Hand-over after the visit to the robot fleet operator.

They run small handling robots in dusty halls, repair them in their own workshop and pay for every stoppage. They need a planetary geared servo joint motor for the arm and leg joints, 2,000 a year. A mechanic with hand tools must be able to change a burnt motor without taking the gears out.

Ratings: 36:1, which their controller is set for; 6.24 N m at 40 rpm from 44 W; 25.43 N m peak for 3 s; 64 rpm top speed. It should hold 3.2 kg on a level 200 mm lever. The output face sees 500 N radially and 125 N axially; longer links have an outboard bearing. Play at the output may be 20 arcmin.

It slides into a link shell of 62 mm bore and may be 50 mm long over everything but its leads. Mass: 350 g at most. Air temperature: -10 to +40 °C.

What it meets:
- Robot frame, at either end: six M3 screws on a 48 mm circle in front, or six on 48.5 mm at the rear.
- Driven link: three M3 screws on a 27 mm circle and, midway between them, three 4 mm locating holes, 3 mm deep, on 24 mm.
- Their own driver board, on the rear: four M2 screws at (0, ±17.6) and ±(14.2, 9.1) mm. It reads motor angle from a magnet on the axis, 2 to 2.5 mm below its seats, and has an input for a 10 k thermistor. Two plugs, 14 mm wide, reach 3.5 mm towards the motor, from 12 mm off the axis outwards along x. The board gives 1.83 A rms continuously and 10.57 A amplitude for 3 s, from 24 V. Their cap covers board and rear.

Price aim: 220 euros each at this volume.

# The design

I start with the loads. Peak torque is 25.43 N m. The motor must give 25.43 / 36 = 0.71 N m, or 0.79 N m if the gears reach 89%. The 3.2 kg on 200 mm ask for 3.2 × 9.81 × 0.2 = 6.28 N m, a shade over the 6.24 asked for at 40 rpm, so I rate the joint to hold 6.28 without a break. The link may also push the output sideways with 500 N.

**Thirty-six to one in a 62 mm shell**

A single planetary stage needs a ring with 35 times the sun's teeth. Even a 60 mm ring at module 0.5 has only 120 teeth, which leaves 3.4 for the sun. A strain wave gear would have less play, but the customer asks for planetary gears and allows 20 arcmin. So I take two planetary stages. A 4 × 9 split would need a ten-tooth sun in an 80-tooth ring. Two equal stages of 1 + 80/16 = 6 use sixteen-tooth suns, and both run in one ring that is broached straight through. That saves a second ring and a second broach.

With planets of 32 teeth, the planet axles lie at 0.5 × (16 + 32) / 2 = 12 mm. This is the circle of the link's locating holes, so three hardened pins can be the output planets' axles and also stand 2.5 mm proud to locate the link. Three planets space evenly, since (80 + 16) / 3 is a whole number.

At peak each output axle takes 25.43 / (3 × 0.012) = 706 N. A 3 x 9 x 2.5 ball bearing has a static rating of 185 N, so it serves only the input stage, at about 125 N. The output planets get K4x7x7 needle cages, rated 1,270 N, running directly on pin and planet bore. A back plate supports the pins' rear ends, so the aluminium flange needn't hold them upright alone.

The output teeth are 6 mm wide and the input teeth 2.5 mm, as the fast stage carries a sixth of the torque. I estimate 460 MPa at the output teeth's roots and 1,430 MPa on their flanks at peak, still to be tested. That calls for hobbed, case-hardened 16MnCr5. The flanks stay unground, which the price wants and the permitted play allows. The ring gear is heat-treated 42CrMo4, broached in that state.

**A motor that leaves the gears behind**

An inner rotor is the usual choice. In the full 62 mm, with a 1.25 mm wall and 11.5 mm of teeth and yoke, its gap would lie at 31 - 1.25 - 11.5 = 18.25 mm. With the rotor outside, a 43 mm stator puts it at 21.5 mm in a body only 55 mm across. At equal length and shear stress the inner rotor gives (18.25 / 21.5)² = 72% of the torque. I take the outer rotor.

It has 28 poles and 24 slots. So many poles need little return iron: the steel rotor ring is 1.2 mm thick. The gap from magnet to stator is 0.275 mm. I estimate 3.8 mWb a phase, so the motor gives 1.5 × 14 × 0.0038 = 0.080 N m per ampere of amplitude. At 1.83 A rms that is 0.207 N m. The rated point at 40 rpm needs 6.24 / 36 / 0.89 = 0.195, plus about 0.010 of iron drag. On these estimates it closes by 1%.

The stator sits on a boss of the base, and both 8 x 16 x 5 rotor bearings sit inside that boss. So base, stator and rotor form one unit. The input sun is pressed into the rotor shaft and leaves with it through a 13.6 mm hole in a thin cover, which stays on the ring gear and holds the grease in. Six radial M2 screws release the unit. If the robot holds the joint by its rear face, they pass the ring gear's share, 25.43 × 35/36 = 24.7 N m. That is 24.7 / (6 × 0.0262) = 157 N each at peak, or 88 MPa on an M2 core. The output's 500 N add a tilt of 500 × 0.0377 = 18.9 N m, still to be worked out.

The stator takes 56,000 laminations a year, which justifies a progressive die. Housing, base and flange are turned and milled: a casting would still need every bearing seat machined, and 2,000 sets spread its tooling thinly. Housing and base are 6061, anodised. The flange is 7075, for the thin bosses round its pins.

**Holding the ring and the output**

The ring gear passes 24.7 N m to the housing. Friction under six M2 screws on the 48 mm circle would need 172 N each. At a coefficient of 0.15 that is 1,140 N of preload, or 550 MPa, too much for a class 8.8 screw that is also twisted in tightening. So the screws only clamp, and three 2 mm spring pins take the torque: 24.7 / (3 × 0.024) = 343 N each, over 2 mm of housing hole, or 86 MPa. They give to the scatter of drilled holes, and the ring's turned pilot does the centring.

One sealed 35 x 44 x 5 ball bearing carries the output. A second would bring the length to 49.5 mm. That still fits, but it adds at least 15 g and cost for a tilting load that the outboard bearings mostly take. Both rings are bonded with retaining compound, because an aluminium seat loosens a pressed outer ring when warm. At 125 N the bond on the inner ring sees 125 / (π × 35 × 5) = 0.23 MPa, and a snap ring backs it.

**Leads and sensing**

Three phase leads and two thermistor leads leave through a slot in the base, potted in epoxy that takes their pull. None crosses the moving joint. The thermistor sits between coils of two phases, so any stalled position heats it, though only a quarter as much as phase U at its crest; the trip point must allow for that. The encoder magnet is glued into a brass holder that screws into the rotor shaft and closes the bearing preload. Bearings, cages, magnets, spring pins, wave washer, shims and screws are bought.

**Building it**

The laminations are bonded, coated and wound, then glued to the base. The rotor drops over them and the holder draws it up. On the gear side, the flange gets its pins, bearing, planets and back plate, and goes into the housing from the rear. The ring gear slides over the planets until its spring pins find their holes. Grease, input carrier and cover follow, then the motor unit, turned until its sun meshes. Threadlocker holds the screws and lets go for repair.

**Against the brief**

- 36:1: met.
- Shell and length: met, 55 mm across and 44.5 mm of 50 from rear rim to pin tips.
- Mass: met, 300 g of 350.
- 6.24 N m at 40 rpm from 44 W: to be tested. I expect 26.1 / 0.89 + 3.1 in the copper + 1.5 in the iron = 34 W, but the torque margin is only about 1%, which 10 K in the magnets use up. More turns would cost top speed, so more current must be asked of the buyer.
- 25.43 N m for 3 s: to be tested. Unsaturated, 10.57 A gives 0.84 N m against the 0.79 needed, so the iron may lose only 6%. Yet the magnets alone put 3,800 µWb / (128 turns × 1.8 × 9.8 mm²) = 1.7 T through the teeth, near saturation, so it probably loses more: a longer stack with fewer turns has to be worked out. I expect the windings to warm by about 45 K; the driver should trip at 120 °C.
- 64 rpm: to be tested. The motor's own voltage is 12.8 V of the 13.9 V that a 24 V supply gives, so little is left under load; if it falls short, their driver must weaken the field.
- 3.2 kg at 200 mm: to be tested. 6.24 N m would hold only 3.18 kg, 0.6% too little, so the continuous rating is 6.28 N m, which at standstill asks at most 6.28 / 36 / 0.89 = 0.196 N m of the motor's 0.207. One phase may then carry 1.83 × √2 = 2.59 A without a break, so before release the heat in windings and driver board has to be tested in this hold.
- 500 N radial, 125 N axial: to be tested. At the output face 500 N acts 4.5 mm from the ball row, a tilt of 2.25 N m, and a single row lets the flange rock slightly. If that uses up the output mesh's 0.06 mm of room, the second bearing has to go in.
- 20 arcmin: to be tested. I estimate 14.7, if pins, holes and planet bores stay centred in their tolerances.
- -10 to +40 °C: to be tested; the bonded seats and the cover's tight fit are chosen for it.
- Dust: to be tested. The output bearing is sealed, but the small bearing that holds the second sun in the flange's open bore has only metal shields, and the rear depends on the customer's cap. A plug for that bore isn't in the model yet.
- Frame, link and driver: met. The magnet lies 2.2 mm below the board's seats, and the plug channels are 14.5 mm wide and 4 mm deep from there.
- Motor change: met, with six screws once the joint is out of its shell and the driver board is off. Planets and ring gear stay in; only the input sun comes away with the motor. The bonded output bearing is a harder repair, chosen for its hold when warm; whether their workshop can do it is still to be asked.
- Life: not worked out; it needs the operator's duty cycle.
- Price: not costed. The shared broach, unground flanks, single output bearing and absence of casting tools serve it.


design.py (build123d, millimetres) builds the pieces and their assembly, and ends with product, the parts list, where each made piece names the folder of its shop programs. Its other words: bodies: what moves as one, the first standing still; joins: how the copies of a body hold; joints: a tree, each at 0 in the pose drawn; flexible: thin and springy; couples: gears, screws, belts and cables; cables: drawn only; order: each copy with the way it comes from, and how far; show: about six seconds of the product at work; stands: false if it is held, hung or bolted down; mounted: what a wall, door or bench holds; planet: wheels on a carrier; part_of: the larger machine; in_place: wound, tied or threaded where it sits; carries: the load of its use; yearly: how many are made in a year; spec: the ratings, loads, sizes and flows of such a product; drives: what moves each axis; tools: tool points with their payload; tolerances: datums, sizes and fits that matter, by piece. Part 1 of 2:

FILE: design.py
"""Planetary joint actuator, 55 x 40 mm, 36:1, without driver.

An outer-rotor motor drives two 6:1 planetary stages in one ring gear; the second carrier is the output flange.
Names that end in _Z are heights along the actuator's axis, from the base's rear face (0) to the housing's front face (40).
"""

from math import acos, atan2, ceil, copysign, cos, degrees, hypot, pi, radians, sin, tan

from build123d import *


BODY_D, BODY_L = 55, 40
EDGE = 0.2  # broken edges
LEAD_IN = 0.3  # chamfer on seats and spigots
PRESS = 0.02  # interference of pressed seats
BEARING_PRESS = 0.01  # N7 in bores
SLIP = 0.02  # play of pilots and bonded bearing rings
PUSH = 0.01  # play of ground shanks that go in by hand
GLUE_GAP = 0.05
PITCH = {2: 0.4, 3: 0.5, 5: 0.8}  # ISO metric coarse

# Bought parts
OUTPUT_BEARING = (35, 44, 5)  # 6707-2RS: bore, outside, width; both rings are bonded, so the warm aluminium spreads both alike
OUTPUT_RACES = (37.6, 41.6)  # outside of its inner ring, bore of its outer ring
ROTOR_BEARING = (8, 16, 5)  # 688-ZZ
ROTOR_RACES = (10.6, 13.4)
PILOT_BEARING = (3, 8, 3)  # MR83-ZZ
PILOT_RACES = (4.6, 6.8)
PLANET_BEARING = (3, 9, 2.5)  # MR93, open: 125 N at peak torque, static rating 185 N
PLANET_RACES = (4.8, 7.2)
CAGE = (4, 7, 7)  # K4x7x7 needle cage: 706 N at peak torque, static rating 1270 N
NEEDLE_L, CAGE_RIM = 4.8, 0.2  # its rims stand back from both raceways
WAVE, WAVE_FREE = (8.2, 12, 0.5), 0.85  # wave washer: bore, outside, fitted height; it preloads the rotor bearings with 17 N
SHIELD_DEPTH = 0.3
SHIM_T = 0.2  # DIN 988
SCREW_M, CLEAR_D = 2, 2.2  # ISO 273 fine
HEAD_D, HEAD_LAND, SINK_D = 3.5, 0.1, 3.7  # JCIS 10-70 type 3, the small countersunk heads outside
HEAD_H = HEAD_LAND + (HEAD_D - SCREW_M) / 2
CROSS_L, CROSS_W, CROSS_DEPTH = 2.3, 0.5, 1
SPRING_PIN_SLIT = 0.3  # as fitted

# Gears in grease, two stages of 1 + 80 / 16
MODULE, PRESSURE_ANGLE = 0.5, 20
SUN_TEETH, PLANET_TEETH = 16, 32
RING_TEETH = SUN_TEETH + 2 * PLANET_TEETH
STAGE = 1 + RING_TEETH / SUN_TEETH
PLANETS = 3
PLANET_R = MODULE * (SUN_TEETH + PLANET_TEETH) / 2
SHIFT = 0.3  # plus on the suns, minus on planets and ring
# Off the teeth, for backlash; with the planets' bearings it makes 14.7 arcmin at the output
THINNING = 0.012  # output sun and planets: 0.024 at the sun, whose rear end floats and centres itself
INPUT_THINNING = 0.022  # more in the fast stage, which takes up the play of the base's spigot
RING_THINNING = 0.028  # 0.04 at the output planets: 0.06 of radial room for run-out, quench growth and the flange's tilt
TOOTH_DEPTH, ROOT_FILLET = 2.25 * MODULE, 0.2
TIP_CHAMFER = 0.2  # on the ends that slide into mesh
SUN_TIP_D = MODULE * (SUN_TEETH + 2 + 2 * SHIFT)
SUN_BLANK_D = SUN_TIP_D + 2 * TIP_CHAMFER
PLANET_TIP_D = MODULE * (PLANET_TEETH + 2 - 2 * SHIFT)
RING_TIP_D = MODULE * (RING_TEETH - 1.6 - 2 * SHIFT)  # short tips clear the planets' root fillets
RING_ROOT_D, RING_ROOT_ROUND = MODULE * (RING_TEETH + 2.6 - 2 * SHIFT), 0.15

# Housing
SEAM_Z = 1
TUBE_BORE = 52.5
FRONT_CHAMFER = 0.5
LIP_BORE, LIP_T, LIP_CHAMFER = 40, 1, 0.4
OUTPUT_BEARING_Z = BODY_L - LIP_T - OUTPUT_BEARING[2]
HOUSING_SEAT_D = OUTPUT_BEARING[1] + SLIP
WALL_Z = OUTPUT_BEARING_Z - 1.5  # inner face of the front wall
FRONT_PCD, FACE_HOLES = 48, 6
MOUNT_M, MOUNT_ANGLE, MOUNT_MOUTH = 3, 30, 3.4
FRONT_THREAD_L, FRONT_HOLE_L = 4.5, 5.3
FRONT_SCREW_L, FRONT_SCREW_SUNK = 10, 0.15
SIDE_SCREWS, SIDE_ANGLE, SIDE_Z, SIDE_SCREW_L = 6, 23, 3.3, 4
CHANNEL_W, CHANNEL_Z = 14.5, 3
DOWELS, DOWEL_D, DOWEL_L, DOWEL_WALL = 3, 2, 5, 0.4  # ISO 8752, in the back of every other mounting hole

# Base
SPIGOT_D, SPIGOT_Z = TUBE_BORE - 0.08, 5.6
REAR_PCD = 48.5
REAR_THREAD_L, REAR_HOLE_L = 4.2, 5  # blind, so that no screw reaches the rotor
RIM_D, RECESS_D, RIM_H, RECESS_Z = 38.5, 37, 1, 2.2
LUGS = [(0, 17.6), (14.2, 9.1), (0, -17.6), (-14.2, -9.1)]  # for a driver's screws
LUG_R, LUG_FILLET, LUG_THREAD_L, LUG_HOLE_L = 1.5, 2, 3, 3.7
CHANNEL_START, CHANNEL_CORNER = 9.5, 2.5
SLOT_R, SLOT_ANGLE, SLOT_L, SLOT_W = 15.6, 240, 6.5, 3.4
SIDE_THREAD_L, SIDE_HOLE_L = 3.3, 4
WELL_D, WELL_Z = 42, 4  # room for the end windings
BOSS_D, BOSS_FLAT, COLLAR_D = 20, 9.4, 22
REAR_BEARING_Z = 5
WEB_T, WEB_BORE = 1, 14.4  # both outer rings stop on it
FRONT_BEARING_Z = REAR_BEARING_Z + ROTOR_BEARING[2] + WEB_T
BOSS_Z = FRONT_BEARING_Z + ROTOR_BEARING[2]

# Stator 43 x 10 with 24 slots
STATOR_D, SLOTS = 43, 24
SHEET_T, SHEETS = 0.35, 28
SHEET_PITCH = SHEET_T + 0.01  # with its phosphate coat and bond line; the stack is gauged to half a sheet
STACK_Z, STACK_L = 6, SHEET_PITCH * SHEETS
YOKE_D, SHOE_D, TOOTH_W, SLOT_OPENING = 24.6, 41, 1.8, 1.3
COAT_T, COAT_DS = 0.15, (23, 42.6)  # epoxy on the slots' walls and the stack's ends; seat and pole faces are masked
COIL_FROM, COIL_TO = 12.6, 20.1  # along the tooth
COIL_BUILD = (0.7, 1.2)  # thickness of coat and turns at these two places
LAYER_FROM = 17.3  # where the second layer begins
COIL_Z = STACK_Z - COIL_BUILD[1]  # rear of the end windings
TURNS, WIRE_D = 16, 0.5  # 3.8 mWb, 0.31 ohm and 0.19 mH a phase: 64 rpm at rated torque takes 13.7 V of the 13.9 V that 24 V give
TOOTH_ANGLE = 360 / SLOTS
PHASE_TEETH = (0, 1, 6, 7, 12, 13, 18, 19)  # in series, wound + - - + + - - +; phase V the other way round
PHASE_STEP = 2  # teeth from one phase to the next
LINK_RS, LINK_GAP = (18.2, 18.9, 19.6), 2  # where each phase's wire runs on to its next coil; degrees off a coil's middle
BEAD_D, BEAD_L, TAIL_D = 0.8, 1.4, 0.3  # thermistor and its sleeved tails
BEAD_R, BEAD_ANGLE = 18.2, SLOT_ANGLE - TOOTH_ANGLE / 2  # wedged between a V and a W coil: any stall heats one of them
BEAD_Z = STACK_Z + STACK_L / 2

# Rotor with 28 poles
POLES, AIR_GAP = 28, 0.3
MAGNET_T, MAGNET_L, MAGNET_ARC = 1.5, 10, 10.2
ROTOR_D, ROTOR_BORE = 49, STATOR_D + 2 * (AIR_GAP + MAGNET_T)
ROTOR_Z, DISC_Z, DISC_T, DISC_LIP_T = 6, 17.4, 1, 0.5
ROTOR_L = DISC_Z + DISC_T - DISC_LIP_T - ROTOR_Z
SKIRT_D = ROTOR_BORE + 4 * PRESS  # knurled
SKIRT_BORE, SKIRT_L = 44, DISC_Z - ROTOR_Z - MAGNET_L
COMB_D, COMB_L, COMB_ARC = ROTOR_BORE - 0.1, 2.5, MAGNET_ARC + 0.2  # fingers on the skirt space the magnets; the arc is a gap's
HUB_D, HUB_L, NOSE_L = 13, 0.4, 1.3  # behind and before the web; the nose turns in the gear cover's hole
SPOKES, SPOKE_W, WINDOW_DS, WINDOW_CORNER = 5, 5, (18, 41), 2
RELIEF_DS, RELIEF_DEPTH = (33, 42), 0.4  # in the web's rear face: room for the coils' second layer
SHAFT_Z, SHAFT_COLLAR_Z = REAR_BEARING_Z, BOSS_Z + WAVE[2]  # the holder seats on the shaft's end, so its screw force passes no ball
JOURNAL_D, SHAFT_COLLAR_D, HUB_BORE = ROTOR_BEARING[0] - PUSH, 10.4, 9
DISC_SEAT_D = HUB_BORE + 2 * PRESS  # knurled, since the aluminium hub grows when hot
SHAFT_TOP_Z = DISC_Z + DISC_T + NOSE_L
SHAFT_THREAD_L, SOCKET_D, SOCKET_L = 8, 5, 5.8

# Encoder magnet and its holder
TARGET_D, TARGET_T, TARGET_Z = 10, 2, 1.2
HOLDER_D, HOLDER_HEX, HEX_Z, HEX_CORNER_D = 11.9, 12, 2.9, 13.7  # for a thin-wall socket, 15.8 outside
HOLDER_STEP = 0.3  # bears on the inner ring only
STUD_M, STUD_L, STUD_CHAMFER, STUD_NECK_D, STUD_NECK_L = 5, 7, 0.6, 3.8, 1.6

# Output flange
FLANGE_D, FLANGE_Z = 36, 41
FLANGE_ANGLE = 70
CENTRE_CHAMFER, PILOT_TOP_Z, PILOT_SEAT_D = 1, 38, PILOT_BEARING[1] + SLIP
PILOT_LIP_BORE, SUN_ROOM_D, SUN_ROOM_L = 6.9, 10.4, 0.8
FLANGE_HUB_D, POCKET_D, RIB_W = 11.5, 33, 1.6
TAPPED_R, TAPPED_BOSS_R = 13.5, 3.2
FLANGE_THREAD_L = 5
PIN_D, PIN_BOSS_R, PIN_TOP_Z = 4, 2.8, 43.5
PIN_PRESS = 0.01  # light, for the bosses' thin walls: 150 MPa round the hole
FLANGE_SEAT_D = OUTPUT_BEARING[0] - SLIP
STEP_DEPTH, POCKET_CORNER = 2, 1.7
POCKET_DEPTH = 5.5
GROOVE_D, GROOVE_W = 34, 0.5
SNAP_D, SNAP_T, SNAP_GAP = 37.4, 0.46, 2  # the retaining ring
FLANGE_BACK_Z = OUTPUT_BEARING_Z - GROOVE_W
POST_D, POST_BORE, POST_GAP, POST_CORNER = 34.8, 16, 0.5, 1.5
POST_HOLE_R, POST_SCREW_ANGLE, POST_DOWEL_ANGLE = 14.5, 48, 68  # from a pin
POST_DOWEL_D, POST_DOWEL_L, POST_DOWEL_HOLE_L = 3, 8, 6.3  # spring pins, driven in last; each takes up to 520 N from the back plate
POST_DOWEL_WALL = 0.6  # ISO 8752
PLATE_SCREW_L, POST_THREAD_L, POST_HOLE_L = 6, 4.8, 5.5
PLATE_HEAD_D, PLATE_SOCKET, PLATE_SINK_D = 4.48, (1.3, 0.88), 4.6  # ISO 10642

# Output stage
OUTPUT_FACE, PLANET_GAP = 6, 0.25  # the teeth stand so far off flange and back plate
PLANET_BORE = CAGE[1] + 0.01  # G6, the needles' outer raceway
PLANET_HUB_D, PLANET_HUB_L, END_PLAY = 8.4, 0.45, 0.1  # each side; the hubs give the raceway the cage's length
NEST_D = PLANET_HUB_D + 0.6  # their room in flange and back plate
OUTPUT_PLANET_Z = FLANGE_BACK_Z - PLANET_GAP - OUTPUT_FACE
POST_Z = OUTPUT_PLANET_Z - PLANET_GAP
PLATE_NEST_Z = OUTPUT_PLANET_Z - PLANET_HUB_L - END_PLAY
PLATE_T = 1.9
PLATE_Z = POST_Z - PLATE_T
PLATE_BORE, PLATE_D, PIN_EAR_R, POST_EAR_R, PLATE_FILLET = 12, 28, 5.3, 3.3, 1.5
# The drive pins run on as the planets' axles: a collar stops each on the flange, a shoulder on the back plate
PIN_COLLAR_T, PIN_CHAMFER = 0.8, 0.4
FLANGE_NEST_Z = OUTPUT_PLANET_Z + OUTPUT_FACE + PLANET_HUB_L + END_PLAY + PIN_COLLAR_T
PIN_SHOULDER_Z, PIN_END_Z = PLATE_NEST_Z + 0.05, PLATE_Z + 0.05
PLATE_HOLE_D = 3
PIN_END_D = PLATE_HOLE_D - 0.03  # these three ends alone locate the back plate

# Input stage
CARRIER_GAP, SUN_GAP = 0.4, 0.4  # the pilot bearing holds the carrier so far off the back plate and the input sun
CARRIER_Z = PLATE_Z - CARRIER_GAP - PLATE_T
CARRIER_HUB_D, CARRIER_ARM_R, CARRIER_FILLET = 17, 4, 3
SPLINE_D, SPLINE_ROOT_D = 8.4, 7.5  # the output sun's teeth, turned down
INPUT_FACE, INPUT_BORE = PLANET_BEARING[2], PLANET_BEARING[1] - BEARING_PRESS
INPUT_SHIM = (3, 6)
INPUT_PLANET_Z = CARRIER_Z - SHIM_T - INPUT_FACE
AXLE_D, AXLE_HEAD_D, AXLE_HEAD_T = PLANET_BEARING[0] - PUSH, 4.6, 0.4  # pressed home, the head clamps the inner ring on the shim
AXLE_L = CARRIER_Z + PLATE_T - INPUT_PLANET_Z
SUN_PILOT_D, SUN_SHANK_L, SUN_HUB_D, SUN_HUB_L = SOCKET_D - PUSH, 5.5, 6.6, 0.3
SUN_KNURL_D, SUN_KNURL_L = SOCKET_D + 2 * PRESS, SHAFT_TOP_Z - SHAFT_COLLAR_Z  # it ends before the journal, which it would swell
SUN_TOP_Z = CARRIER_Z - SUN_GAP
SUN_END_Z = FLANGE_BACK_Z
SUN_NECK_D, SUN_JOURNAL_D = 4.4, PILOT_BEARING[0] + BEARING_PRESS / 2
CENTRE_HOLE_D = 1.8

# Ring gear
RING_Z, RING_D = 19.4, HOUSING_SEAT_D - SLIP
RING_TOP_Z = OUTPUT_BEARING_Z - 0.1  # only the flange seats; the pilot is a backstop for the bonded bearing
RING_FLANGE_D, RING_FLANGE_T = 52, 3.5
SCALLOPS, SCALLOP_D, SCALLOP_R = 2 * FACE_HOLES, 6.35, 25.4  # they lighten the flange between its holes
DOWEL_HOLE_L = 2.7  # blind: the floor keeps each pin, and dust, out of the motor's room
RING_RELIEF_D, RING_RELIEF_L = 41.8, 0.6

# Gear cover: it shuts the grease in, and the motor out
COVER_D, COVER_T, COVER_L = 45.6, 0.5, 3
COVER_BORE = RING_D - 3.5 * PRESS  # still tight at 100 C
COVER_HOLE_D = HUB_D + 0.6  # a gap seal round the rotor disc's nose, clear of their 0.18 of eccentricity at worst
DAM_D, DAM_H = 15, SHAFT_TOP_Z - RING_Z  # a rim round the hole holds back oil when the flange is up

# Leads
PHASE_LEAD_D, SENSOR_LEAD_D, CORE_D = 1.5, 0.8, 0.6
SPLICE_R, SENSOR_R = 15.1, 16.5  # where the phase leads and the thermistor's leads pass the slot
PHASE_ACROSS, SENSOR_ACROSS = (1.7, 0, -1.7), (0.6, -0.6)
SPLICE_Z = COIL_Z - WIRE_D  # the leads are soldered to the winding here
POTTING_Z = 3.2  # epoxy closes the slot's inner end, keeps the leads off its edge and takes their pull
RED_END, RED_TIP = (-6, -34.3, -19.8), (-6, -39.3, -22.7)  # stripped and tinned between these

UP = (Align.CENTER, Align.CENTER, Align.MIN)
DOWN = (Align.CENTER, Align.CENTER, Align.MAX)


def polar(r, angle):
    return r * cos(radians(angle)), r * sin(radians(angle))


def angles(count, first=0):
    return [first + k * 360 / count for k in range(count)]


def tap_drill(m):
    return m - PITCH[m]


def half_section(*corners):
    """The sketch of a turned piece, from (diameter, z) or (diameter, z, chamfer)."""
    points = []
    for before, here, after in zip(corners[-1:] + corners[:-1], corners, corners[1:] + corners[:1]):
        corner = Vector(here[0] / 2, here[1])
        if len(here) == 2:
            points.append(corner)
        else:
            points += [corner + (Vector(d / 2, z) - corner).normalized() * here[2] for d, z, *_ in (before, after)]
    with BuildSketch(Plane.XZ) as section:
        with BuildLine():
            Polyline(*points, close=True)
        make_face()
    return section.sketch


def teeth_outline(teeth, shift, root_d, tip_d, thinning, root_fillet=ROOT_FILLET, tip_round=0):
    """Involute teeth, the first centred on +X."""
    pressure = radians(PRESSURE_ANGLE)
    pitch_r, root_r, tip_r = MODULE * teeth / 2, root_d / 2, tip_d / 2 - tip_round
    base_r = pitch_r * cos(pressure)
    thickness = MODULE * (pi / 2 + 2 * shift * tan(pressure)) - thinning

    def half_angle(r):
        roll = acos(min(base_r / r, 1))
        return degrees(thickness / (2 * pitch_r) + tan(pressure) - pressure - tan(roll) + roll)

    foot_r = root_r + root_fillet
    knee_r = min(max(base_r, foot_r) + 0.3, pitch_r)
    root_half = half_angle(foot_r) + degrees(root_fillet / root_r)
    with BuildLine() as tooth:
        for side in (-1, 1):
            def flank(*radii):
                return [polar(r, side * half_angle(r)) for r in radii]
            if root_fillet:
                bend = polar(root_r + 0.3 * root_fillet, side * (0.7 * half_angle(foot_r) + 0.3 * root_half))
                ThreePointArc(polar(root_r, side * root_half), bend, *flank(foot_r))
                ThreePointArc(*flank(foot_r, (foot_r + knee_r) / 2, knee_r))
                ThreePointArc(*flank(knee_r, (knee_r + tip_r) / 2, tip_r))
            else:
                ThreePointArc(*flank(root_r, (root_r + tip_r) / 2, tip_r))
        ThreePointArc(polar(tip_r, -half_angle(tip_r)), (tip_d / 2, 0), polar(tip_r, half_angle(tip_r)))
        CenterArc((0, 0), root_r, root_half, 360 / teeth - 2 * root_half)
    with BuildSketch() as outline:
        make_face([edge.rotate(Axis.Z, a) for a in angles(teeth) for edge in tooth.edges()])
    return outline.sketch


def sun_outline(thinning):
    return teeth_outline(SUN_TEETH, SHIFT, SUN_TIP_D - 2 * TOOTH_DEPTH, SUN_TIP_D, thinning)


def ring_bore_outline():
    """The spaces of the ring gear; a tooth stands on +X."""
    return teeth_outline(RING_TEETH, -SHIFT, RING_TIP_D, RING_ROOT_D, -RING_THINNING, 0, RING_ROOT_ROUND).rotate(Axis.Z, 180 / RING_TEETH)


def spline_outline():
    """The carrier's toothed hole, tight on the output sun's tips and flanks."""
    return teeth_outline(SUN_TEETH, SHIFT, SPLINE_ROOT_D, SPLINE_D - 1.5 * PRESS, THINNING + PRESS, 0)


def side_planes(d):
    """Where the radial screws meet a diameter."""
    return [Plane((*polar(d / 2, a), SIDE_Z), x_dir=(0, 0, 1), z_dir=(*polar(1, a), 0)) for a in angles(SIDE_SCREWS, SIDE_ANGLE)]


def tapped_hole(m, thread_l, hole_l, mouth=None, pointed=False):
    """The room of a tapped hole that goes down from z = 0."""
    core, mouth = tap_drill(m), mouth or m + 0.1
    point = core / 2 / tan(radians(59)) if pointed else 0
    steps = [(m, -thread_l), (core, -thread_l), (core, -hole_l)] if hole_l > thread_l else [(m, -hole_l)]
    with BuildPart(mode=Mode.PRIVATE) as hole:
        revolve(half_section((0, 0), (mouth, 0), (m, (m - mouth) / 2), *steps, (0, -hole_l - point)), Axis.Z)
    return hole.part


def make_housing():
    seat_d, lip_z = HOUSING_SEAT_D, BODY_L - LIP_T
    mounting_hole = tapped_hole(MOUNT_M, FRONT_THREAD_L, FRONT_HOLE_L, MOUNT_MOUTH, pointed=True)
    with BuildPart() as housing:
        revolve(half_section((TUBE_BORE, SEAM_Z, LEAD_IN), (BODY_D, SEAM_Z, EDGE / 2), (BODY_D, BODY_L, FRONT_CHAMFER),
                             (LIP_BORE, BODY_L, LIP_CHAMFER), (LIP_BORE, lip_z), (seat_d, lip_z), (seat_d, WALL_Z, LEAD_IN),
                             (TUBE_BORE, WALL_Z)), Axis.Z)
        with Locations((0, 0, BODY_L)):
            with PolarLocations(FRONT_PCD / 2, FACE_HOLES, MOUNT_ANGLE):
                add(mounting_hole, mode=Mode.SUBTRACT)
                Hole(DOWEL_D / 2, BODY_L - WALL_Z)
            with PolarLocations(FRONT_PCD / 2, FACE_HOLES):
                CounterSinkHole(CLEAR_D / 2, SINK_D / 2 + FRONT_SCREW_SUNK, BODY_L - WALL_Z, 90)
        with Locations(*side_planes(BODY_D + 2 * EDGE)):
            CounterSinkHole(CLEAR_D / 2, SINK_D / 2 + EDGE, 2, 90)
        with BuildSketch():  # notches in line with the base's channels
            Rectangle(BODY_D + 2, CHANNEL_W)
        extrude(amount=CHANNEL_Z, mode=Mode.SUBTRACT)
    return housing.part


def recess_outline():
    """The room for a driver in the base's rear, with four lugs."""
    with BuildSketch() as recess:
        Circle(RECESS_D / 2)
        for x, y in LUGS:
            with Locations(polar(hypot(x, y) + LUG_R, degrees(atan2(y, x)))):
                SlotCenterToCenter(2 * LUG_R, 2 * LUG_R, degrees(atan2(y, x)), mode=Mode.SUBTRACT)
        offset(amount=-LUG_FILLET)
        offset(amount=LUG_FILLET)
    return recess.sketch


def make_base():
    seat_d = ROTOR_BEARING[1] - BEARING_PRESS
    web_z = REAR_BEARING_Z + ROTOR_BEARING[2]
    mounting_hole = tapped_hole(MOUNT_M, REAR_THREAD_L, REAR_HOLE_L, MOUNT_MOUTH)
    lug_hole = tapped_hole(SCREW_M, LUG_THREAD_L, LUG_HOLE_L, pointed=True)
    side_hole = tapped_hole(SCREW_M, SIDE_THREAD_L + EDGE, SIDE_HOLE_L + EDGE, SCREW_M + 2 * EDGE + 0.2, pointed=True)
    with BuildPart() as base:
        revolve(half_section((2 * CHANNEL_START, -RIM_H), (RIM_D, -RIM_H, EDGE / 2), (RIM_D, 0), (BODY_D, 0, LEAD_IN), (BODY_D, SEAM_Z, EDGE / 2),
                             (SPIGOT_D, SEAM_Z), (SPIGOT_D, SPIGOT_Z, LEAD_IN), (WELL_D, SPIGOT_Z), (WELL_D, WELL_Z),
                             (COLLAR_D, WELL_Z), (COLLAR_D, STACK_Z), (BOSS_D - GLUE_GAP, STACK_Z), (BOSS_D - GLUE_GAP, BOSS_Z, LEAD_IN),
                             (seat_d, BOSS_Z, LEAD_IN), (seat_d, FRONT_BEARING_Z), (WEB_BORE, FRONT_BEARING_Z), (WEB_BORE, web_z),
                             (seat_d, web_z), (seat_d, RECESS_Z, LEAD_IN), (2 * CHANNEL_START, RECESS_Z)), Axis.Z)
        extrude(Pos(0, 0, RECESS_Z) * recess_outline(), RECESS_Z + RIM_H, (0, 0, -1), mode=Mode.SUBTRACT)
        with BuildSketch(Plane.XY.offset(CHANNEL_Z)):  # channels for the driver's plugs
            with PolarLocations(CHANNEL_START, 2):
                RectangleRounded(BODY_D / 2, CHANNEL_W, CHANNEL_CORNER, align=(Align.MIN, Align.CENTER))
        extrude(amount=-CHANNEL_Z - RIM_H, mode=Mode.SUBTRACT)
        with BuildSketch(Plane.XY.offset(RECESS_Z)):  # way out for the leads
            with Locations(polar(SLOT_R, SLOT_ANGLE)):
                SlotOverall(SLOT_L, SLOT_W, SLOT_ANGLE + 90)
        extrude(amount=WELL_Z - RECESS_Z, mode=Mode.SUBTRACT)
        with BuildSketch(Plane.XY.offset(STACK_Z)):  # the flat clocks the stator
            with Locations((BOSS_FLAT - GLUE_GAP, 0)):
                Rectangle(BOSS_D, BOSS_D, align=(Align.MIN, Align.CENTER))
        extrude(amount=BOSS_Z - STACK_Z, mode=Mode.SUBTRACT)
        with PolarLocations(REAR_PCD / 2, FACE_HOLES, MOUNT_ANGLE):
            add(mounting_hole, rotation=(180, 0, 0), mode=Mode.SUBTRACT)
        with Locations(*[(x, y, -RIM_H) for x, y in LUGS]):
            add(lug_hole, rotation=(180, 0, 0), mode=Mode.SUBTRACT)
        with Locations(*side_planes(SPIGOT_D + 2 * EDGE)):
            add(side_hole, mode=Mode.SUBTRACT)
    return base.part


def upper_pocket_outline():
    """One of the flange's three pockets, about the pin on +X."""
    with BuildSketch() as pocket:
        Polygon((0, 0), polar(FLANGE_D, -60), polar(FLANGE_D, 60), align=None)
        Circle(POCKET_D / 2, mode=Mode.INTERSECT)
        Circle(FLANGE_HUB_D / 2, mode=Mode.SUBTRACT)
        with PolarLocations(TAPPED_R, PLANETS, 60):
            Circle(TAPPED_BOSS_R, mode=Mode.SUBTRACT)
            Rectangle(2 * TAPPED_R, RIB_W, mode=Mode.SUBTRACT)
        offset(amount=-POCKET_CORNER)
        offset(amount=POCKET_CORNER)
    return pocket.sketch


def lower_pocket_outline(side):
    """The deep part of a pocket on one side (1 or -1) of the rib that carries the pin."""
    with BuildSketch() as pocket:
        add(upper_pocket_outline())
        with Locations((0, side * RIB_W / 2)):
            Rectangle(FLANGE_D, FLANGE_D, align=(Align.MIN, Align.MIN if side > 0 else Align.MAX), mode=Mode.INTERSECT)
        with Locations((PLANET_R, 0)):
            Circle(PIN_BOSS_R, mode=Mode.SUBTRACT)
        offset(amount=-POCKET_CORNER + 0.05)
        offset(amount=POCKET_CORNER - 0.05)
    return pocket.sketch


def posts_outline():
    """Three posts that reach back between the output planets."""
    with BuildSketch() as posts:
        Circle(POST_D / 2)
        Circle(POST_BORE / 2, mode=Mode.SUBTRACT)
        with PolarLocations(PLANET_R, PLANETS):
            Circle(PLANET_TIP_D / 2 + POST_GAP, mode=Mode.SUBTRACT)
        fillet([v for v in posts.vertices() if hypot(v.X, v.Y) > PLANET_R], POST_CORNER)
    return posts.sketch


def post_planes(angle, z):
    """A place on each post, facing the rear."""
    return [Plane((*polar(POST_HOLE_R, a), z), z_dir=(0, 0, -1)) for a in angles(PLANETS, angle)]


def make_output_flange():
    seat_d, shoulder_z = FLANGE_SEAT_D, OUTPUT_BEARING_Z + OUTPUT_BEARING[2]
    floor_z, room_z = PILOT_TOP_Z - PILOT_BEARING[2], FLANGE_BACK_Z + SUN_ROOM_L
    front_hole = tapped_hole(MOUNT_M, FLANGE_THREAD_L, FLANGE_THREAD_L + 1, MOUNT_MOUTH, pointed=True)
    post_hole = tapped_hole(SCREW_M, POST_THREAD_L, POST_HOLE_L, pointed=True)
    with BuildPart() as flange:
        revolve(half_section((SUN_ROOM_D, FLANGE_BACK_Z), (GROOVE_D, FLANGE_BACK_Z), (GROOVE_D, OUTPUT_BEARING_Z),
                             (seat_d, OUTPUT_BEARING_Z, EDGE / 2), (seat_d, shoulder_z), (FLANGE_D, shoulder_z), (FLANGE_D, FLANGE_Z, EDGE),
                             (PILOT_SEAT_D, FLANGE_Z, CENTRE_CHAMFER), (PILOT_SEAT_D, floor_z), (PILOT_LIP_BORE, floor_z),
                             (PILOT_LIP_BORE, room_z), (SUN_ROOM_D, room_z)), Axis.Z)
        with BuildSketch(Plane.XY.offset(POST_Z)):
            add(posts_outline())
        extrude(amount=FLANGE_BACK_Z - POST_Z)
        with BuildSketch(Plane.XY.offset(FLANGE_Z)):
            with PolarLocations(0, PLANETS):
                add(upper_pocket_outline())
        extrude(amount=-STEP_DEPTH, mode=Mode.SUBTRACT)
        for side in (1, -1):
            with BuildSketch(Plane.XY.offset(FLANGE_Z - STEP_DEPTH)):
                with PolarLocations(0, PLANETS):
                    add(lower_pocket_outline(side))
            extrude(amount=STEP_DEPTH - POCKET_DEPTH, mode=Mode.SUBTRACT)
        with Locations((0, 0, FLANGE_Z - STEP_DEPTH)), PolarLocations(PLANET_R, PLANETS):
            CounterSinkHole((PIN_D - PIN_PRESS) / 2, PIN_D / 2 + LEAD_IN, FLANGE_Z - STEP_DEPTH - FLANGE_BACK_Z, 90)
        with Locations((0, 0, FLANGE_NEST_Z)), PolarLocations(PLANET_R, PLANETS):  # nests for the pins' collars
            Cylinder(NEST_D / 2, FLANGE_NEST_Z - FLANGE_BACK_Z, align=DOWN, mode=Mode.SUBTRACT)
            Cone(PIN_D / 2 + EDGE, PIN_D / 2 - EDGE, 2 * EDGE, align=UP, mode=Mode.SUBTRACT)
        with Locations((0, 0, FLANGE_Z)), PolarLocations(TAPPED_R, PLANETS, 60):
            add(front_hole, mode=Mode.SUBTRACT)
        with Locations(*post_planes(POST_SCREW_ANGLE, POST_Z)):
            add(post_hole, mode=Mode.SUBTRACT)
        with Locations(*post_planes(POST_DOWEL_ANGLE, POST_Z)):
            CounterSinkHole(POST_DOWEL_D / 2, POST_DOWEL_D / 2 + EDGE, POST_DOWEL_HOLE_L, 90)
    return flange.part


def make_drive_pin():
    """z = 0 is the collar's face that bears on the flange."""
    top, shoulder, end = (z - FLANGE_NEST_Z for z in (PIN_TOP_Z, PIN_SHOULDER_Z, PIN_END_Z))
    with BuildPart() as pin:
        revolve(half_section((0, end), (PIN_END_D, end, LEAD_IN), (PIN_END_D, shoulder), (PIN_D, shoulder, EDGE / 2), (PIN_D, -PIN_COLLAR_T),
                             (PLANET_HUB_D, -PIN_COLLAR_T), (PLANET_HUB_D, 0), (PIN_D, 0), (PIN_D, top, PIN_CHAMFER), (0, top)), Axis.Z)
    return pin.part


def make_ring_gear():
    # Its teeth run as heat-treated and broached, without nitriding
    flange_z, relief_z = WALL_Z - RING_FLANGE_T, RING_TOP_Z - RING_RELIEF_L
    with BuildPart() as ring:
        revolve(half_section((RING_TIP_D - 1, RING_Z), (RING_D, RING_Z, LEAD_IN), (RING_D, flange_z), (RING_FLANGE_D, flange_z, LEAD_IN),
                             (RING_FLANGE_D, WALL_Z, LEAD_IN), (RING_D, WALL_Z), (RING_D, RING_TOP_Z, LEAD_IN),
                             (RING_RELIEF_D, RING_TOP_Z), (RING_RELIEF_D, relief_z), (RING_TIP_D - 1, relief_z)), Axis.Z)
        with Locations((0, 0, WALL_Z)):
            with PolarLocations(FRONT_PCD / 2, FACE_HOLES):
                Hole(SCREW_M / 2, RING_FLANGE_T)
            with PolarLocations(FRONT_PCD / 2, DOWELS, MOUNT_ANGLE):
                Hole(DOWEL_D / 2, DOWEL_HOLE_L)
            with PolarLocations(SCALLOP_R, SCALLOPS, 180 / SCALLOPS):
                Hole(SCALLOP_D / 2, RING_FLANGE_T)
        extrude(ring_bore_outline(), BODY_L, (0, 0, 1), mode=Mode.SUBTRACT)
    return ring.part


def make_gear_cover():
    """z = 0 is the floor, which bears on the ring gear's end."""
    with BuildPart() as cover:
        revolve(half_section((COVER_HOLE_D, -COVER_T, LEAD_IN), (COVER_D, -COVER_T, EDGE), (COVER_D, COVER_L), (COVER_BORE, COVER_L, LEAD_IN),
                             (COVER_BORE, 0), (DAM_D, 0), (DAM_D, DAM_H), (COVER_HOLE_D, DAM_H)), Axis.Z)
    return cover.part


def planet(face, bore, mouth, thinning, hub_l=0):
    """z = 0 is the teeth's rear face."""
    blank_d, length = PLANET_TIP_D + 2 * TIP_CHAMFER, face + hub_l
    rim = [(blank_d, 0, 2 * TIP_CHAMFER), (blank_d, face, 2 * TIP_CHAMFER)]
    if hub_l:
        rim = [(PLANET_HUB_D, -hub_l), (PLANET_HUB_D, 0), *rim, (PLANET_HUB_D, face), (PLANET_HUB_D, length)]
    with BuildPart() as gear:
        revolve(half_section((bore, -hub_l, mouth), *rim, (bore, length, mouth)), Axis.Z)
        extrude(teeth_outline(PLANET_TEETH, -SHIFT, PLANET_TIP_D - 2 * TOOTH_DEPTH, PLANET_TIP_D, thinning), length, (0, 0, 1), both=True, mode=Mode.INTERSECT)
    return gear.part


def make_input_planet():
    return planet(INPUT_FACE, INPUT_BORE, LEAD_IN, INPUT_THINNING)


def make_output_planet():
    return planet(OUTPUT_FACE, PLANET_BORE, EDGE, THINNING, PLANET_HUB_L)


def make_input_sun():
    """z = 0 is the face that bears on the rotor shaft."""
    top = SUN_TOP_Z - SHAFT_TOP_Z
    with BuildPart() as sun:
        revolve(half_section((0, -SUN_SHANK_L), (SUN_PILOT_D, -SUN_SHANK_L, LEAD_IN), (SUN_PILOT_D, -SUN_KNURL_L), (SUN_KNURL_D, -SUN_KNURL_L),
                             (SUN_KNURL_D, 0), (SUN_HUB_D, 0), (SUN_HUB_D, SUN_HUB_L),
                             (SUN_BLANK_D, SUN_HUB_L), (SUN_BLANK_D, top, 2 * TIP_CHAMFER), (0, top)), Axis.Z)
        extrude(sun_outline(INPUT_THINNING), SUN_SHANK_L, (0, 0, 1), both=True, mode=Mode.INTERSECT)
    return sun.part


def make_output_sun():
    """z = 0 is its rear face, flush with the carrier's."""
    end, tip = SUN_END_Z - CARRIER_Z, PILOT_TOP_Z - CARRIER_Z
    neck = tip - PILOT_BEARING[2]
    with BuildPart() as sun:
        revolve(half_section((0, CENTRE_HOLE_D / 2), (CENTRE_HOLE_D, 0), (SPLINE_D, 0, LEAD_IN), (SPLINE_D, PLATE_T),
                             (SUN_BLANK_D, PLATE_T), (SUN_BLANK_D, end, 2 * TIP_CHAMFER), (SUN_NECK_D, end), (SUN_NECK_D, neck),
                             (SUN_JOURNAL_D, neck), (SUN_JOURNAL_D, tip, LEAD_IN), (CENTRE_HOLE_D, tip), (0, tip - CENTRE_HOLE_D / 2)), Axis.Z)
        extrude(sun_outline(THINNING), tip, (0, 0, 1), mode=Mode.INTERSECT)
    return sun.part


def carrier_outline():
    with BuildSketch() as outline:
        Circle(CARRIER_HUB_D / 2)
        with PolarLocations(PLANET_R / 2, PLANETS):
            SlotCenterToCenter(PLANET_R, 2 * CARRIER_ARM_R)
        fillet([v for v in outline.vertices() if hypot(v.X, v.Y) < PLANET_R], CARRIER_FILLET)
    return outline.sketch


def make_input_carrier():
    with BuildPart() as carrier:
        extrude(carrier_outline(), PLATE_T, (0, 0, 1))
        with PolarLocations(PLANET_R, PLANETS):
            Hole((AXLE_D - PRESS) / 2)
        extrude(spline_outline(), PLATE_T, (0, 0, 1), mode=Mode.SUBTRACT)
    return carrier.part


def make_planet_pin():
    with BuildPart() as pin:
        revolve(half_section((0, -AXLE_HEAD_T), (AXLE_HEAD_D, -AXLE_HEAD_T), (AXLE_HEAD_D, 0), (AXLE_D, 0), (AXLE_D, AXLE_L, EDGE), (0, AXLE_L)), Axis.Z)
    return pin.part


def back_plate_outline():
    with BuildSketch() as outline:
        Circle(PLATE_D / 2)
        with PolarLocations(PLANET_R, PLANETS):
            Circle(PIN_EAR_R)
        for a in angles(PLANETS):
            SlotArc(Edge.make_circle(POST_HOLE_R, Plane.XY, a + POST_SCREW_ANGLE, a + POST_DOWEL_ANGLE), 2 * POST_EAR_R)
        fillet([v for v in outline.vertices() if hypot(v.X, v.Y) < PLATE_D / 2 + 0.01], PLATE_FILLET)
    return outline.sketch


def make_back_plate():
    with BuildPart() as plate:
        extrude(back_plate_outline(), PLATE_T, (0, 0, 1))
        Hole(PLATE_BORE / 2)
        with Locations((0, 0, PLATE_NEST_Z - PLATE_Z)), PolarLocations(PLANET_R, PLANETS):
            Cylinder(NEST_D / 2, POST_Z - PLATE_NEST_Z, align=UP, mode=Mode.SUBTRACT)
            CounterSinkHole(PLATE_HOLE_D / 2, (PLATE_HOLE_D + EDGE) / 2, PLATE_T, 90)
        with Locations(*post_planes(POST_DOWEL_ANGLE, 0)):
            CounterSinkHole(POST_DOWEL_D / 2, POST_DOWEL_D / 2 + LEAD_IN, PLATE_T, 90)
        with Locations(*post_planes(POST_SCREW_ANGLE, 0)):
            CounterSinkHole(CLEAR_D / 2, PLATE_SINK_D / 2, PLATE_T, 90)
    return plate.part


def make_rotor_shaft():
    seat_z, thread_z, socket_z = DISC_Z - HUB_L, SHAFT_Z + SHAFT_THREAD_L, SHAFT_TOP_Z - SOCKET_L
    with BuildPart() as shaft:
        revolve(half_section((STUD_M, SHAFT_Z, EDGE), (JOURNAL_D, SHAFT_Z, LEAD_IN), (JOURNAL_D, SHAFT_COLLAR_Z), (SHAFT_COLLAR_D, SHAFT_COLLAR_Z),
                             (SHAFT_COLLAR_D, seat_z), (DISC_SEAT_D, seat_z), (DISC_SEAT_D, SHAFT_TOP_Z, LEAD_IN), (SOCKET_D, SHAFT_TOP_Z, LEAD_IN),
                             (SOCKET_D, socket_z), (tap_drill(STUD_M), socket_z), (tap_drill(STUD_M), thread_z), (STUD_M, thread_z)), Axis.Z)
    return shaft.part


def window_outline():
    """One of the rotor disc's windows, about +X."""
    half = 180 / SPOKES
    with BuildSketch() as window:
        Polygon((0, 0), polar(ROTOR_D, -half), polar(ROTOR_D, half), align=None)
        Circle(WINDOW_DS[1] / 2, mode=Mode.INTERSECT)
        Circle(WINDOW_DS[0] / 2, mode=Mode.SUBTRACT)
        with PolarLocations(0, SPOKES, half):
            Rectangle(ROTOR_D, SPOKE_W, align=(Align.MIN, Align.CENTER), mode=Mode.SUBTRACT)
        fillet(window.vertices(), WINDOW_CORNER)
    return window.sketch


def make_rotor_disc():
    """z = 0 is the web's rear face."""
    lip_z, nose_z, comb_z = DISC_T - DISC_LIP_T, DISC_T + NOSE_L, -SKIRT_L - COMB_L
    with BuildPart() as disc:
        revolve(half_section((HUB_BORE, -HUB_L, LEAD_IN), (HUB_D, -HUB_L), (HUB_D, 0), (SKIRT_BORE, 0), (SKIRT_BORE, comb_z), (COMB_D, comb_z, LEAD_IN),
                             (COMB_D, -SKIRT_L), (SKIRT_D, LEAD_IN - SKIRT_L), (SKIRT_D, lip_z), (ROTOR_D, lip_z), (ROTOR_D, DISC_T, EDGE),
                             (HUB_D, DISC_T), (HUB_D, nose_z, EDGE), (HUB_BORE, nose_z)), Axis.Z)
        with BuildSketch(Plane.XY.offset(-SKIRT_L)):  # a gap in the comb for each magnet
            for a in angles(POLES):
                Polygon(*[polar(d / 2, a + side * COMB_ARC / 2) for d, side in ((STATOR_D, -1), (ROTOR_D, -1), (ROTOR_D, 1), (STATOR_D, 1))], align=None)
        extrude(amount=-COMB_L, mode=Mode.SUBTRACT)
        with BuildSketch():
            Circle(RELIEF_DS[1] / 2)
            Circle(RELIEF_DS[0] / 2, mode=Mode.SUBTRACT)
        extrude(amount=RELIEF_DEPTH, mode=Mode.SUBTRACT)
        with BuildSketch():
            with PolarLocations(0, SPOKES):
                add(window_outline())
        extrude(amount=DISC_T, mode=Mode.SUBTRACT)
    return disc.part


def make_rotor_ring():
    with BuildPart() as ring:
        revolve(half_section((ROTOR_BORE, 0), (ROTOR_D, 0, EDGE), (ROTOR_D, ROTOR_L, EDGE), (ROTOR_BORE, ROTOR_L, LEAD_IN)), Axis.Z)
    return ring.part


def make_rotor_magnet():
    outer_r = ROTOR_BORE / 2 - GLUE_GAP / 2
    with BuildPart() as magnet:
        with BuildSketch():
            Polygon((0, 0), polar(ROTOR_D, -MAGNET_ARC / 2), polar(ROTOR_D, MAGNET_ARC / 2), align=None)
            Circle(outer_r, mode=Mode.INTERSECT)
            Circle(outer_r - MAGNET_T, mode=Mode.SUBTRACT)
        extrude(amount=MAGNET_L)
    return magnet.part


def make_magnet_holder():
    step_z, neck_z, end_z = REAR_BEARING_Z - HOLDER_STEP, REAR_BEARING_Z + STUD_NECK_L, REAR_BEARING_Z + STUD_L
    pocket_d, floor_z = TARGET_D + GLUE_GAP, TARGET_Z + TARGET_T
    with BuildPart() as holder:
        revolve(half_section((0, floor_z), (pocket_d, floor_z), (pocket_d, TARGET_Z), (HOLDER_D, TARGET_Z, EDGE), (HOLDER_D, HEX_Z),
                             (HEX_CORNER_D, HEX_Z, LEAD_IN), (HEX_CORNER_D, step_z), (SHAFT_COLLAR_D, step_z), (SHAFT_COLLAR_D, REAR_BEARING_Z),
                             (STUD_NECK_D, REAR_BEARING_Z), (STUD_NECK_D, neck_z), (STUD_M, neck_z), (STUD_M, end_z, STUD_CHAMFER), (0, end_z)), Axis.Z)
        with BuildSketch():
            RegularPolygon(HOLDER_HEX / 2, 6, major_radius=False, rotation=30)
        extrude(amount=end_z, mode=Mode.INTERSECT)
    return holder.part


def slot_outline(coat=0):
    """One of the stator's slots, about +X, open to the air gap; bare, or inside its coat."""
    half = 180 / SLOTS
    with BuildSketch() as slot:
        Polygon((0, 0), polar(STATOR_D, -half), polar(STATOR_D, half), align=None)
        Circle(SHOE_D / 2 - coat, mode=Mode.INTERSECT)
        Circle(YOKE_D / 2 + coat, mode=Mode.SUBTRACT)
        with Locations(Rot(0, 0, half), Rot(0, 0, -half)):
            Rectangle(2 * STATOR_D, TOOTH_W + 2 * coat, mode=Mode.SUBTRACT)
        with Locations((STATOR_D / 2 - 0.5, 0)):
            Rectangle(2, SLOT_OPENING - 2 * coat)
    return slot.sketch


def stator_outline(bore, d, coat=0):
    with BuildSketch() as outline:
        Circle(d / 2)
        Circle(bore / 2, mode=Mode.SUBTRACT)
        with PolarLocations(0, SLOTS, 180 / SLOTS):
            add(slot_outline(coat), mode=Mode.SUBTRACT)
    return outline.sketch


def make_stator_lamination():
    with BuildPart() as lamination:
        with BuildSketch():
            add(stator_outline(BOSS_D, STATOR_D))
            with Locations((BOSS_FLAT, 0)):
                Rectangle(1, BOSS_D / 2, align=(Align.MIN, Align.CENTER))
        extrude(amount=SHEET_T)
    return lamination.part


def make_slot_insulation():
    """The epoxy skin on the bonded stack; z = 0 is the stack's rear face."""
    with BuildPart() as skin:
        extrude(Pos(0, 0, -COAT_T) * stator_outline(*COAT_DS, COAT_T), STACK_L + 2 * COAT_T, (0, 0, 1))
        extrude(stator_outline(BOSS_D, STATOR_D), STACK_L, (0, 0, 1), mode=Mode.SUBTRACT)
    return skin.part


def make_coil():
    """Round the coated tooth on +X; z = 0 is the middle of the stack."""
    with BuildPart() as coil:
        for r, build in zip((COIL_FROM, COIL_TO), COIL_BUILD):
            with BuildSketch(Plane.YZ.offset(r)):
                RectangleRounded(TOOTH_W + 2 * build, STACK_L + 2 * COIL_BUILD[1], build)
        loft()
        Box(STATOR_D, TOOTH_W + 2 * COAT_T, STACK_L + 2 * COAT_T, mode=Mode.SUBTRACT)
        with Locations((0, 0, STACK_L / 2 + COIL_BUILD[0])):  # the first layer lies alone here; links and splices are all at the rear
            Box(2 * LAYER_FROM, STATOR_D, COIL_BUILD[1], align=UP, mode=Mode.SUBTRACT)
    return coil.part


def make_thermistor():
    with BuildPart() as bead:
        Cylinder(BEAD_D / 2, BEAD_L)
        fillet(bead.edges().filter_by(GeomType.CIRCLE), BEAD_D / 4)
    return bead.part

def make_lead_potting():
    """The slot's middle lies on +X."""
    with BuildPart() as potting:
        with BuildSketch(Plane.XY.offset(POTTING_Z)):
            with Locations((SLOT_R, 0)):
                SlotOverall(SLOT_L, SLOT_W, 90)
            with Locations(*[(SPLICE_R, y) for y in PHASE_ACROSS]):
                Circle(PHASE_LEAD_D / 2, mode=Mode.SUBTRACT)
            with Locations(*[(SENSOR_R, y) for y in SENSOR_ACROSS]):
                Circle(SENSOR_LEAD_D / 2, mode=Mode.SUBTRACT)
        extrude(amount=SPLICE_Z - POTTING_Z)
    return potting.part


def inner_ring(size, races):
    with BuildPart() as ring:
        revolve(half_section((size[0], 0, EDGE), (races[0], 0), (races[0], size[2]), (size[0], size[2], EDGE)), Axis.Z)
    return ring.part


def outer_ring(size, races):
    """With its balls and seals."""
    seal_d, near, far = races[0] + 0.1, SHIELD_DEPTH, size[2] - SHIELD_DEPTH
    with BuildPart() as ring:
        revolve(half_section((races[1], 0), (size[1], 0, EDGE), (size[1], size[2], EDGE), (races[1], size[2]), (races[1], far),
                             (seal_d, far), (seal_d, near), (races[1], near)), Axis.Z)
    return ring.part


def sleeve(bore, d, length):
    with BuildPart() as part:
        Cylinder(d / 2, length, align=UP)
        Hole(bore / 2)
    return part.part


def make_needle_cage():
    """The room that its needles and their cage sweep."""
    bore, d, length = CAGE
    near, far, rim_bore, rim_d = (length - NEEDLE_L) / 2, (length + NEEDLE_L) / 2, bore + 2 * CAGE_RIM, d - 2 * CAGE_RIM
    with BuildPart() as cage:
        revolve(half_section((rim_bore, 0), (rim_d, 0), (rim_d, near), (d, near), (d, far), (rim_d, far), (rim_d, length),
                             (rim_bore, length), (rim_bore, far), (bore, far), (bore, near), (rim_bore, near)), Axis.Z)
    return cage.part


def spring_pin(d, length, wall):
    """As fitted, with its slit toward +X."""
    bore = d - 2 * wall
    with BuildPart() as pin:
        revolve(half_section((bore, 0), (d, 0, LEAD_IN), (d, length, LEAD_IN), (bore, length)), Axis.Z)
        Box(d, SPRING_PIN_SLIT, length, align=(Align.MIN, Align.CENTER, Align.MIN), mode=Mode.SUBTRACT)
    return pin.part


def shim(size):
    return sleeve(size[0] + 0.1, size[1], SHIM_T)


def retaining_ring_outline():
    with BuildSketch() as outline:
        Circle(SNAP_D / 2)
        Circle(GROOVE_D / 2, mode=Mode.SUBTRACT)
        Rectangle(SNAP_D, SNAP_GAP, align=(Align.MIN, Align.CENTER), mode=Mode.SUBTRACT)
    return outline.sketch


def make_retaining_ring():
    with BuildPart() as ring:
        extrude(retaining_ring_outline(), SNAP_T, (0, 0, 1))
    return ring.part


def chamfered_rod(d, length, edge):
    with BuildPart() as rod:
        Cylinder(d / 2, length, align=UP)
        chamfer(rod.edges().filter_by(GeomType.CIRCLE), edge)
    return rod.part


def cross_screw(length):
    """z = 0 is the top of the head."""
    with BuildPart() as cross:
        Box(CROSS_L, CROSS_W, CROSS_DEPTH, align=DOWN)
        Box(CROSS_W, CROSS_L, CROSS_DEPTH, align=DOWN)
        Cone(CROSS_W * 0.75, CROSS_L / 2, CROSS_DEPTH, align=DOWN, mode=Mode.INTERSECT)
    with BuildPart() as screw:
        revolve(half_section((0, 0), (HEAD_D, 0), (HEAD_D, -HEAD_LAND), (SCREW_M, -HEAD_H), (SCREW_M, -length, EDGE), (0, -length)), Axis.Z)
        add(cross.part, mode=Mode.SUBTRACT)
    return screw.part


def make_plate_screw():
    with BuildPart() as screw:
        revolve(half_section((0, 0), (PLATE_HEAD_D, 0), (SCREW_M, (SCREW_M - PLATE_HEAD_D) / 2), (SCREW_M, -PLATE_SCREW_L, EDGE),
                             (0, -PLATE_SCREW_L)), Axis.Z)
        with BuildSketch():
            RegularPolygon(PLATE_SOCKET[0] / 2, 6, major_radius=False)
        extrude(amount=-PLATE_SOCKET[1], mode=Mode.SUBTRACT)
    return screw.part


# The actuator's axis lies along X, with the flange toward -X
AXIS = Plane((BODY_L, 0, BODY_D / 2), x_dir=(0, -1, 0), z_dir=(-1, 0, 0)).location
CARRIER_ANGLE = FLANGE_ANGLE * STAGE % 360
ROTOR_ANGLE = CARRIER_ANGLE * STAGE % 360
OUTPUT_PINS, INPUT_PINS = angles(PLANETS, FLANGE_ANGLE), angles(PLANETS, CARRIER_ANGLE)


def at(z, angle=0, r=0):
    """A place at height z, r off the axis toward angle, and turned by it."""
    return AXIS * Rot(0, 0, angle) * Pos(r, 0, z)


def in_mesh(z, angle):
    """A planet's place, rolled there inside the ring from angle 0."""
    return at(z, angle, PLANET_R) * Rot(0, 0, 180 / PLANET_TEETH - angle * RING_TEETH / PLANET_TEETH)


def point(x, y, z):
    return [round(v, 3) for v in (AXIS * Pos(x, y, z)).position]


def way(x, y, z):
    return [round(v, 4) for v in (-z, -x, y)]


if __name__ == "__main__":
    lamination, coil, magnet = make_stator_lamination(), make_coil(), make_rotor_magnet()
    input_planet, output_planet, planet_pin = make_input_planet(), make_output_planet(), make_planet_pin()
    rotor_inner, rotor_outer = inner_ring(ROTOR_BEARING, ROTOR_RACES), outer_ring(ROTOR_BEARING, ROTOR_RACES)
    planet_inner, planet_outer = inner_ring(PLANET_BEARING, PLANET_RACES), outer_ring(PLANET_BEARING, PLANET_RACES)
    input_shim, needle_cage = shim(INPUT_SHIM), make_needle_cage()
    drive_pin, dowel = make_drive_pin(), spring_pin(DOWEL_D, DOWEL_L, DOWEL_WALL)
    front_screw, side_screw = cross_screw(FRONT_SCREW_L), cross_screw(SIDE_SCREW_L)
    plate_screw, plate_dowel = make_plate_screw(), spring_pin(POST_DOWEL_D, POST_DOWEL_L, POST_DOWEL_WALL)
    assembly = Compound(children=[
        at(0) * make_housing(),  # Housing-1
        at(0) * make_base(),  # Base-1
        at(0) * make_ring_gear(),  # Ring gear-1
        at(RING_Z) * make_gear_cover(),  # Gear cover-1
        *[at(WALL_Z - DOWEL_HOLE_L, a, FRONT_PCD / 2) * dowel for a in angles(DOWELS, MOUNT_ANGLE)],  # Dowel
        *[at(BODY_L - FRONT_SCREW_SUNK, a, FRONT_PCD / 2) * front_screw for a in angles(FACE_HOLES)],  # Front screw
        *[AXIS * plane.location * side_screw for plane in side_planes(BODY_D)],  # Side screw
        *[at(STACK_Z + k * SHEET_PITCH) * lamination for k in range(SHEETS)],  # Stator lamination
        at(STACK_Z) * make_slot_insulation(),  # Slot insulation-1
        *[at(STACK_Z + STACK_L / 2, a) * coil for a in angles(SLOTS)],  # Stator coil
        at(BEAD_Z, BEAD_ANGLE, BEAD_R) * make_thermistor(),  # Thermistor-1
        at(0, SLOT_ANGLE) * make_lead_potting(),  # Lead potting-1
        *[at(z) * rotor_outer for z in (REAR_BEARING_Z, FRONT_BEARING_Z)],  # Rotor bearing outer ring
        *[at(z) * rotor_inner for z in (REAR_BEARING_Z, FRONT_BEARING_Z)],  # Rotor bearing inner ring
        at(BOSS_Z) * sleeve(*WAVE),  # Wave washer-1
        at(0, ROTOR_ANGLE) * make_rotor_shaft(),  # Rotor shaft-1
        at(DISC_Z, ROTOR_ANGLE) * make_rotor_disc(),  # Rotor disc-1
        at(ROTOR_Z, ROTOR_ANGLE) * make_rotor_ring(),  # Rotor ring-1
        *[at(ROTOR_Z, a) * magnet for a in angles(POLES, ROTOR_ANGLE)],  # Rotor magnet
        at(0, ROTOR_ANGLE) * make_magnet_holder(),  # Magnet holder-1
        at(TARGET_Z) * chamfered_rod(TARGET_D, TARGET_T, 0.15),  # Encoder magnet-1
        at(SHAFT_TOP_Z, ROTOR_ANGLE) * make_input_sun(),  # Input sun-1
        at(CARRIER_Z, CARRIER_ANGLE) * make_input_carrier(),  # Input carrier-1
        at(CARRIER_Z, CARRIER_ANGLE) * make_output_sun(),  # Output sun-1
        *[at(INPUT_PLANET_Z, a, PLANET_R) * planet_pin for a in INPUT_PINS],  # Planet pin
        *[in_mesh(INPUT_PLANET_Z, a) * input_planet for a in INPUT_PINS],  # Input planet
        *[at(INPUT_PLANET_Z, a, PLANET_R) * planet_outer for a in INPUT_PINS],  # Planet bearing outer ring
        *[at(INPUT_PLANET_Z, a, PLANET_R) * planet_inner for a in INPUT_PINS],  # Planet bearing inner ring
        *[at(CARRIER_Z - SHIM_T, a, PLANET_R) * input_shim for a in INPUT_PINS],  # Input shim
        at(0, FLANGE_ANGLE) * make_output_flange(),  # Output flange-1
        at(PLATE_Z, FLANGE_ANGLE) * make_back_plate(),  # Back plate-1
        *[at(PLATE_Z, a + POST_SCREW_ANGLE, POST_HOLE_R) * Rot(180, 0, 0) * plate_screw for a in OUTPUT_PINS],  # Plate screw
        *[at(PLATE_Z, a + POST_DOWEL_ANGLE, POST_HOLE_R) * plate_dowel for a in OUTPUT_PINS],  # Plate dowel
        *[at(FLANGE_NEST_Z, a, PLANET_R) * drive_pin for a in OUTPUT_PINS],  # Drive pin
        *[in_mesh(OUTPUT_PLANET_Z, a) * output_planet for a in OUTPUT_PINS],  # Output planet
        *[at(OUTPUT_PLANET_Z + (OUTPUT_FACE - CAGE[2]) / 2, a, PLANET_R) * needle_cage for a in OUTPUT_PINS],  # Needle cage
        at(OUTPUT_BEARING_Z) * outer_ring(OUTPUT_BEARING, OUTPUT_RACES),  # Output bearing outer ring-1
        at(OUTPUT_BEARING_Z) * inner_ring(OUTPUT_BEARING, OUTPUT_RACES),  # Output bearing inner ring-1
        at(OUTPUT_BEARING_Z - SNAP_T, FLANGE_ANGLE) * make_retaining_ring(),  # Retaining ring-1
        at(PILOT_TOP_Z - PILOT_BEARING[2]) * outer_ring(PILOT_BEARING, PILOT_RACES),  # Pilot bearing outer ring-1
        at(PILOT_TOP_Z - PILOT_BEARING[2]) * inner_ring(PILOT_BEARING, PILOT_RACES),  # Pilot bearing inner ring-1
    ])


def copies(name, count, first=1):
    return [f"{name}-{k}" for k in range(first, first + count)]


def made(folder, material, finish):
    return {"folder": folder, "material": material, "finish": finish}


def thread(male, m, start, end):
    return {"male": male, "d": m, "pitch": PITCH[m], "from": [0, 0, start], "to": [0, 0, end]}


def outer_screw(length):
    return {"bought": f"small-head countersunk cross-recess screw JCIS 10-70 M{SCREW_M}x{length}", "material": "steel", "finish": "nickel",
            "threads": [thread(True, SCREW_M, -HEAD_H, -length)]}


def hinge(name, on, r=0, angle=0):
    return {"name": name, "type": "hinge", "on": on, "moves": name, "at": point(*polar(r, angle), BODY_L / 2), "axis": FRONT}


def bands(size, *places):
    """One tolerance for the round faces at these places."""
    return {"features": [{"at": list(place), "size": size} for place in places]}


def put(names, side, travel):
    return {"put": [names] if isinstance(names, str) else names, "from": side, "travel": travel}


def cable(d, finish, *stations):
    return {"d": d, "finish": finish, "through": [["frame", point(*place), way(*heading)] for place, heading in stations]}


def lead(d, finish, in_slot, *bends):
    """From its solder joint out through the base's slot, then hanging behind the rim."""
    x, y, z = Vector(*in_slot).rotate(Axis.Z, SLOT_ANGLE)
    return cable(d, finish, ((x, y, z), (0, 0, -1)), ((x, y, 0), (0, 0, -1)), *bends)


def link(r, start, end):
    """Winding wire from one angle to another, varnished to the rear end windings."""
    steps, turn = ceil(abs(end - start) / TOOTH_ANGLE), copysign(90, end - start)
    places = [start + (end - start) * k / steps for k in range(steps + 1)]
    return cable(WIRE_D, "copper", *[((*polar(r, a), COIL_Z - WIRE_D / 2), (*polar(1, a + turn), 0)) for a in places])
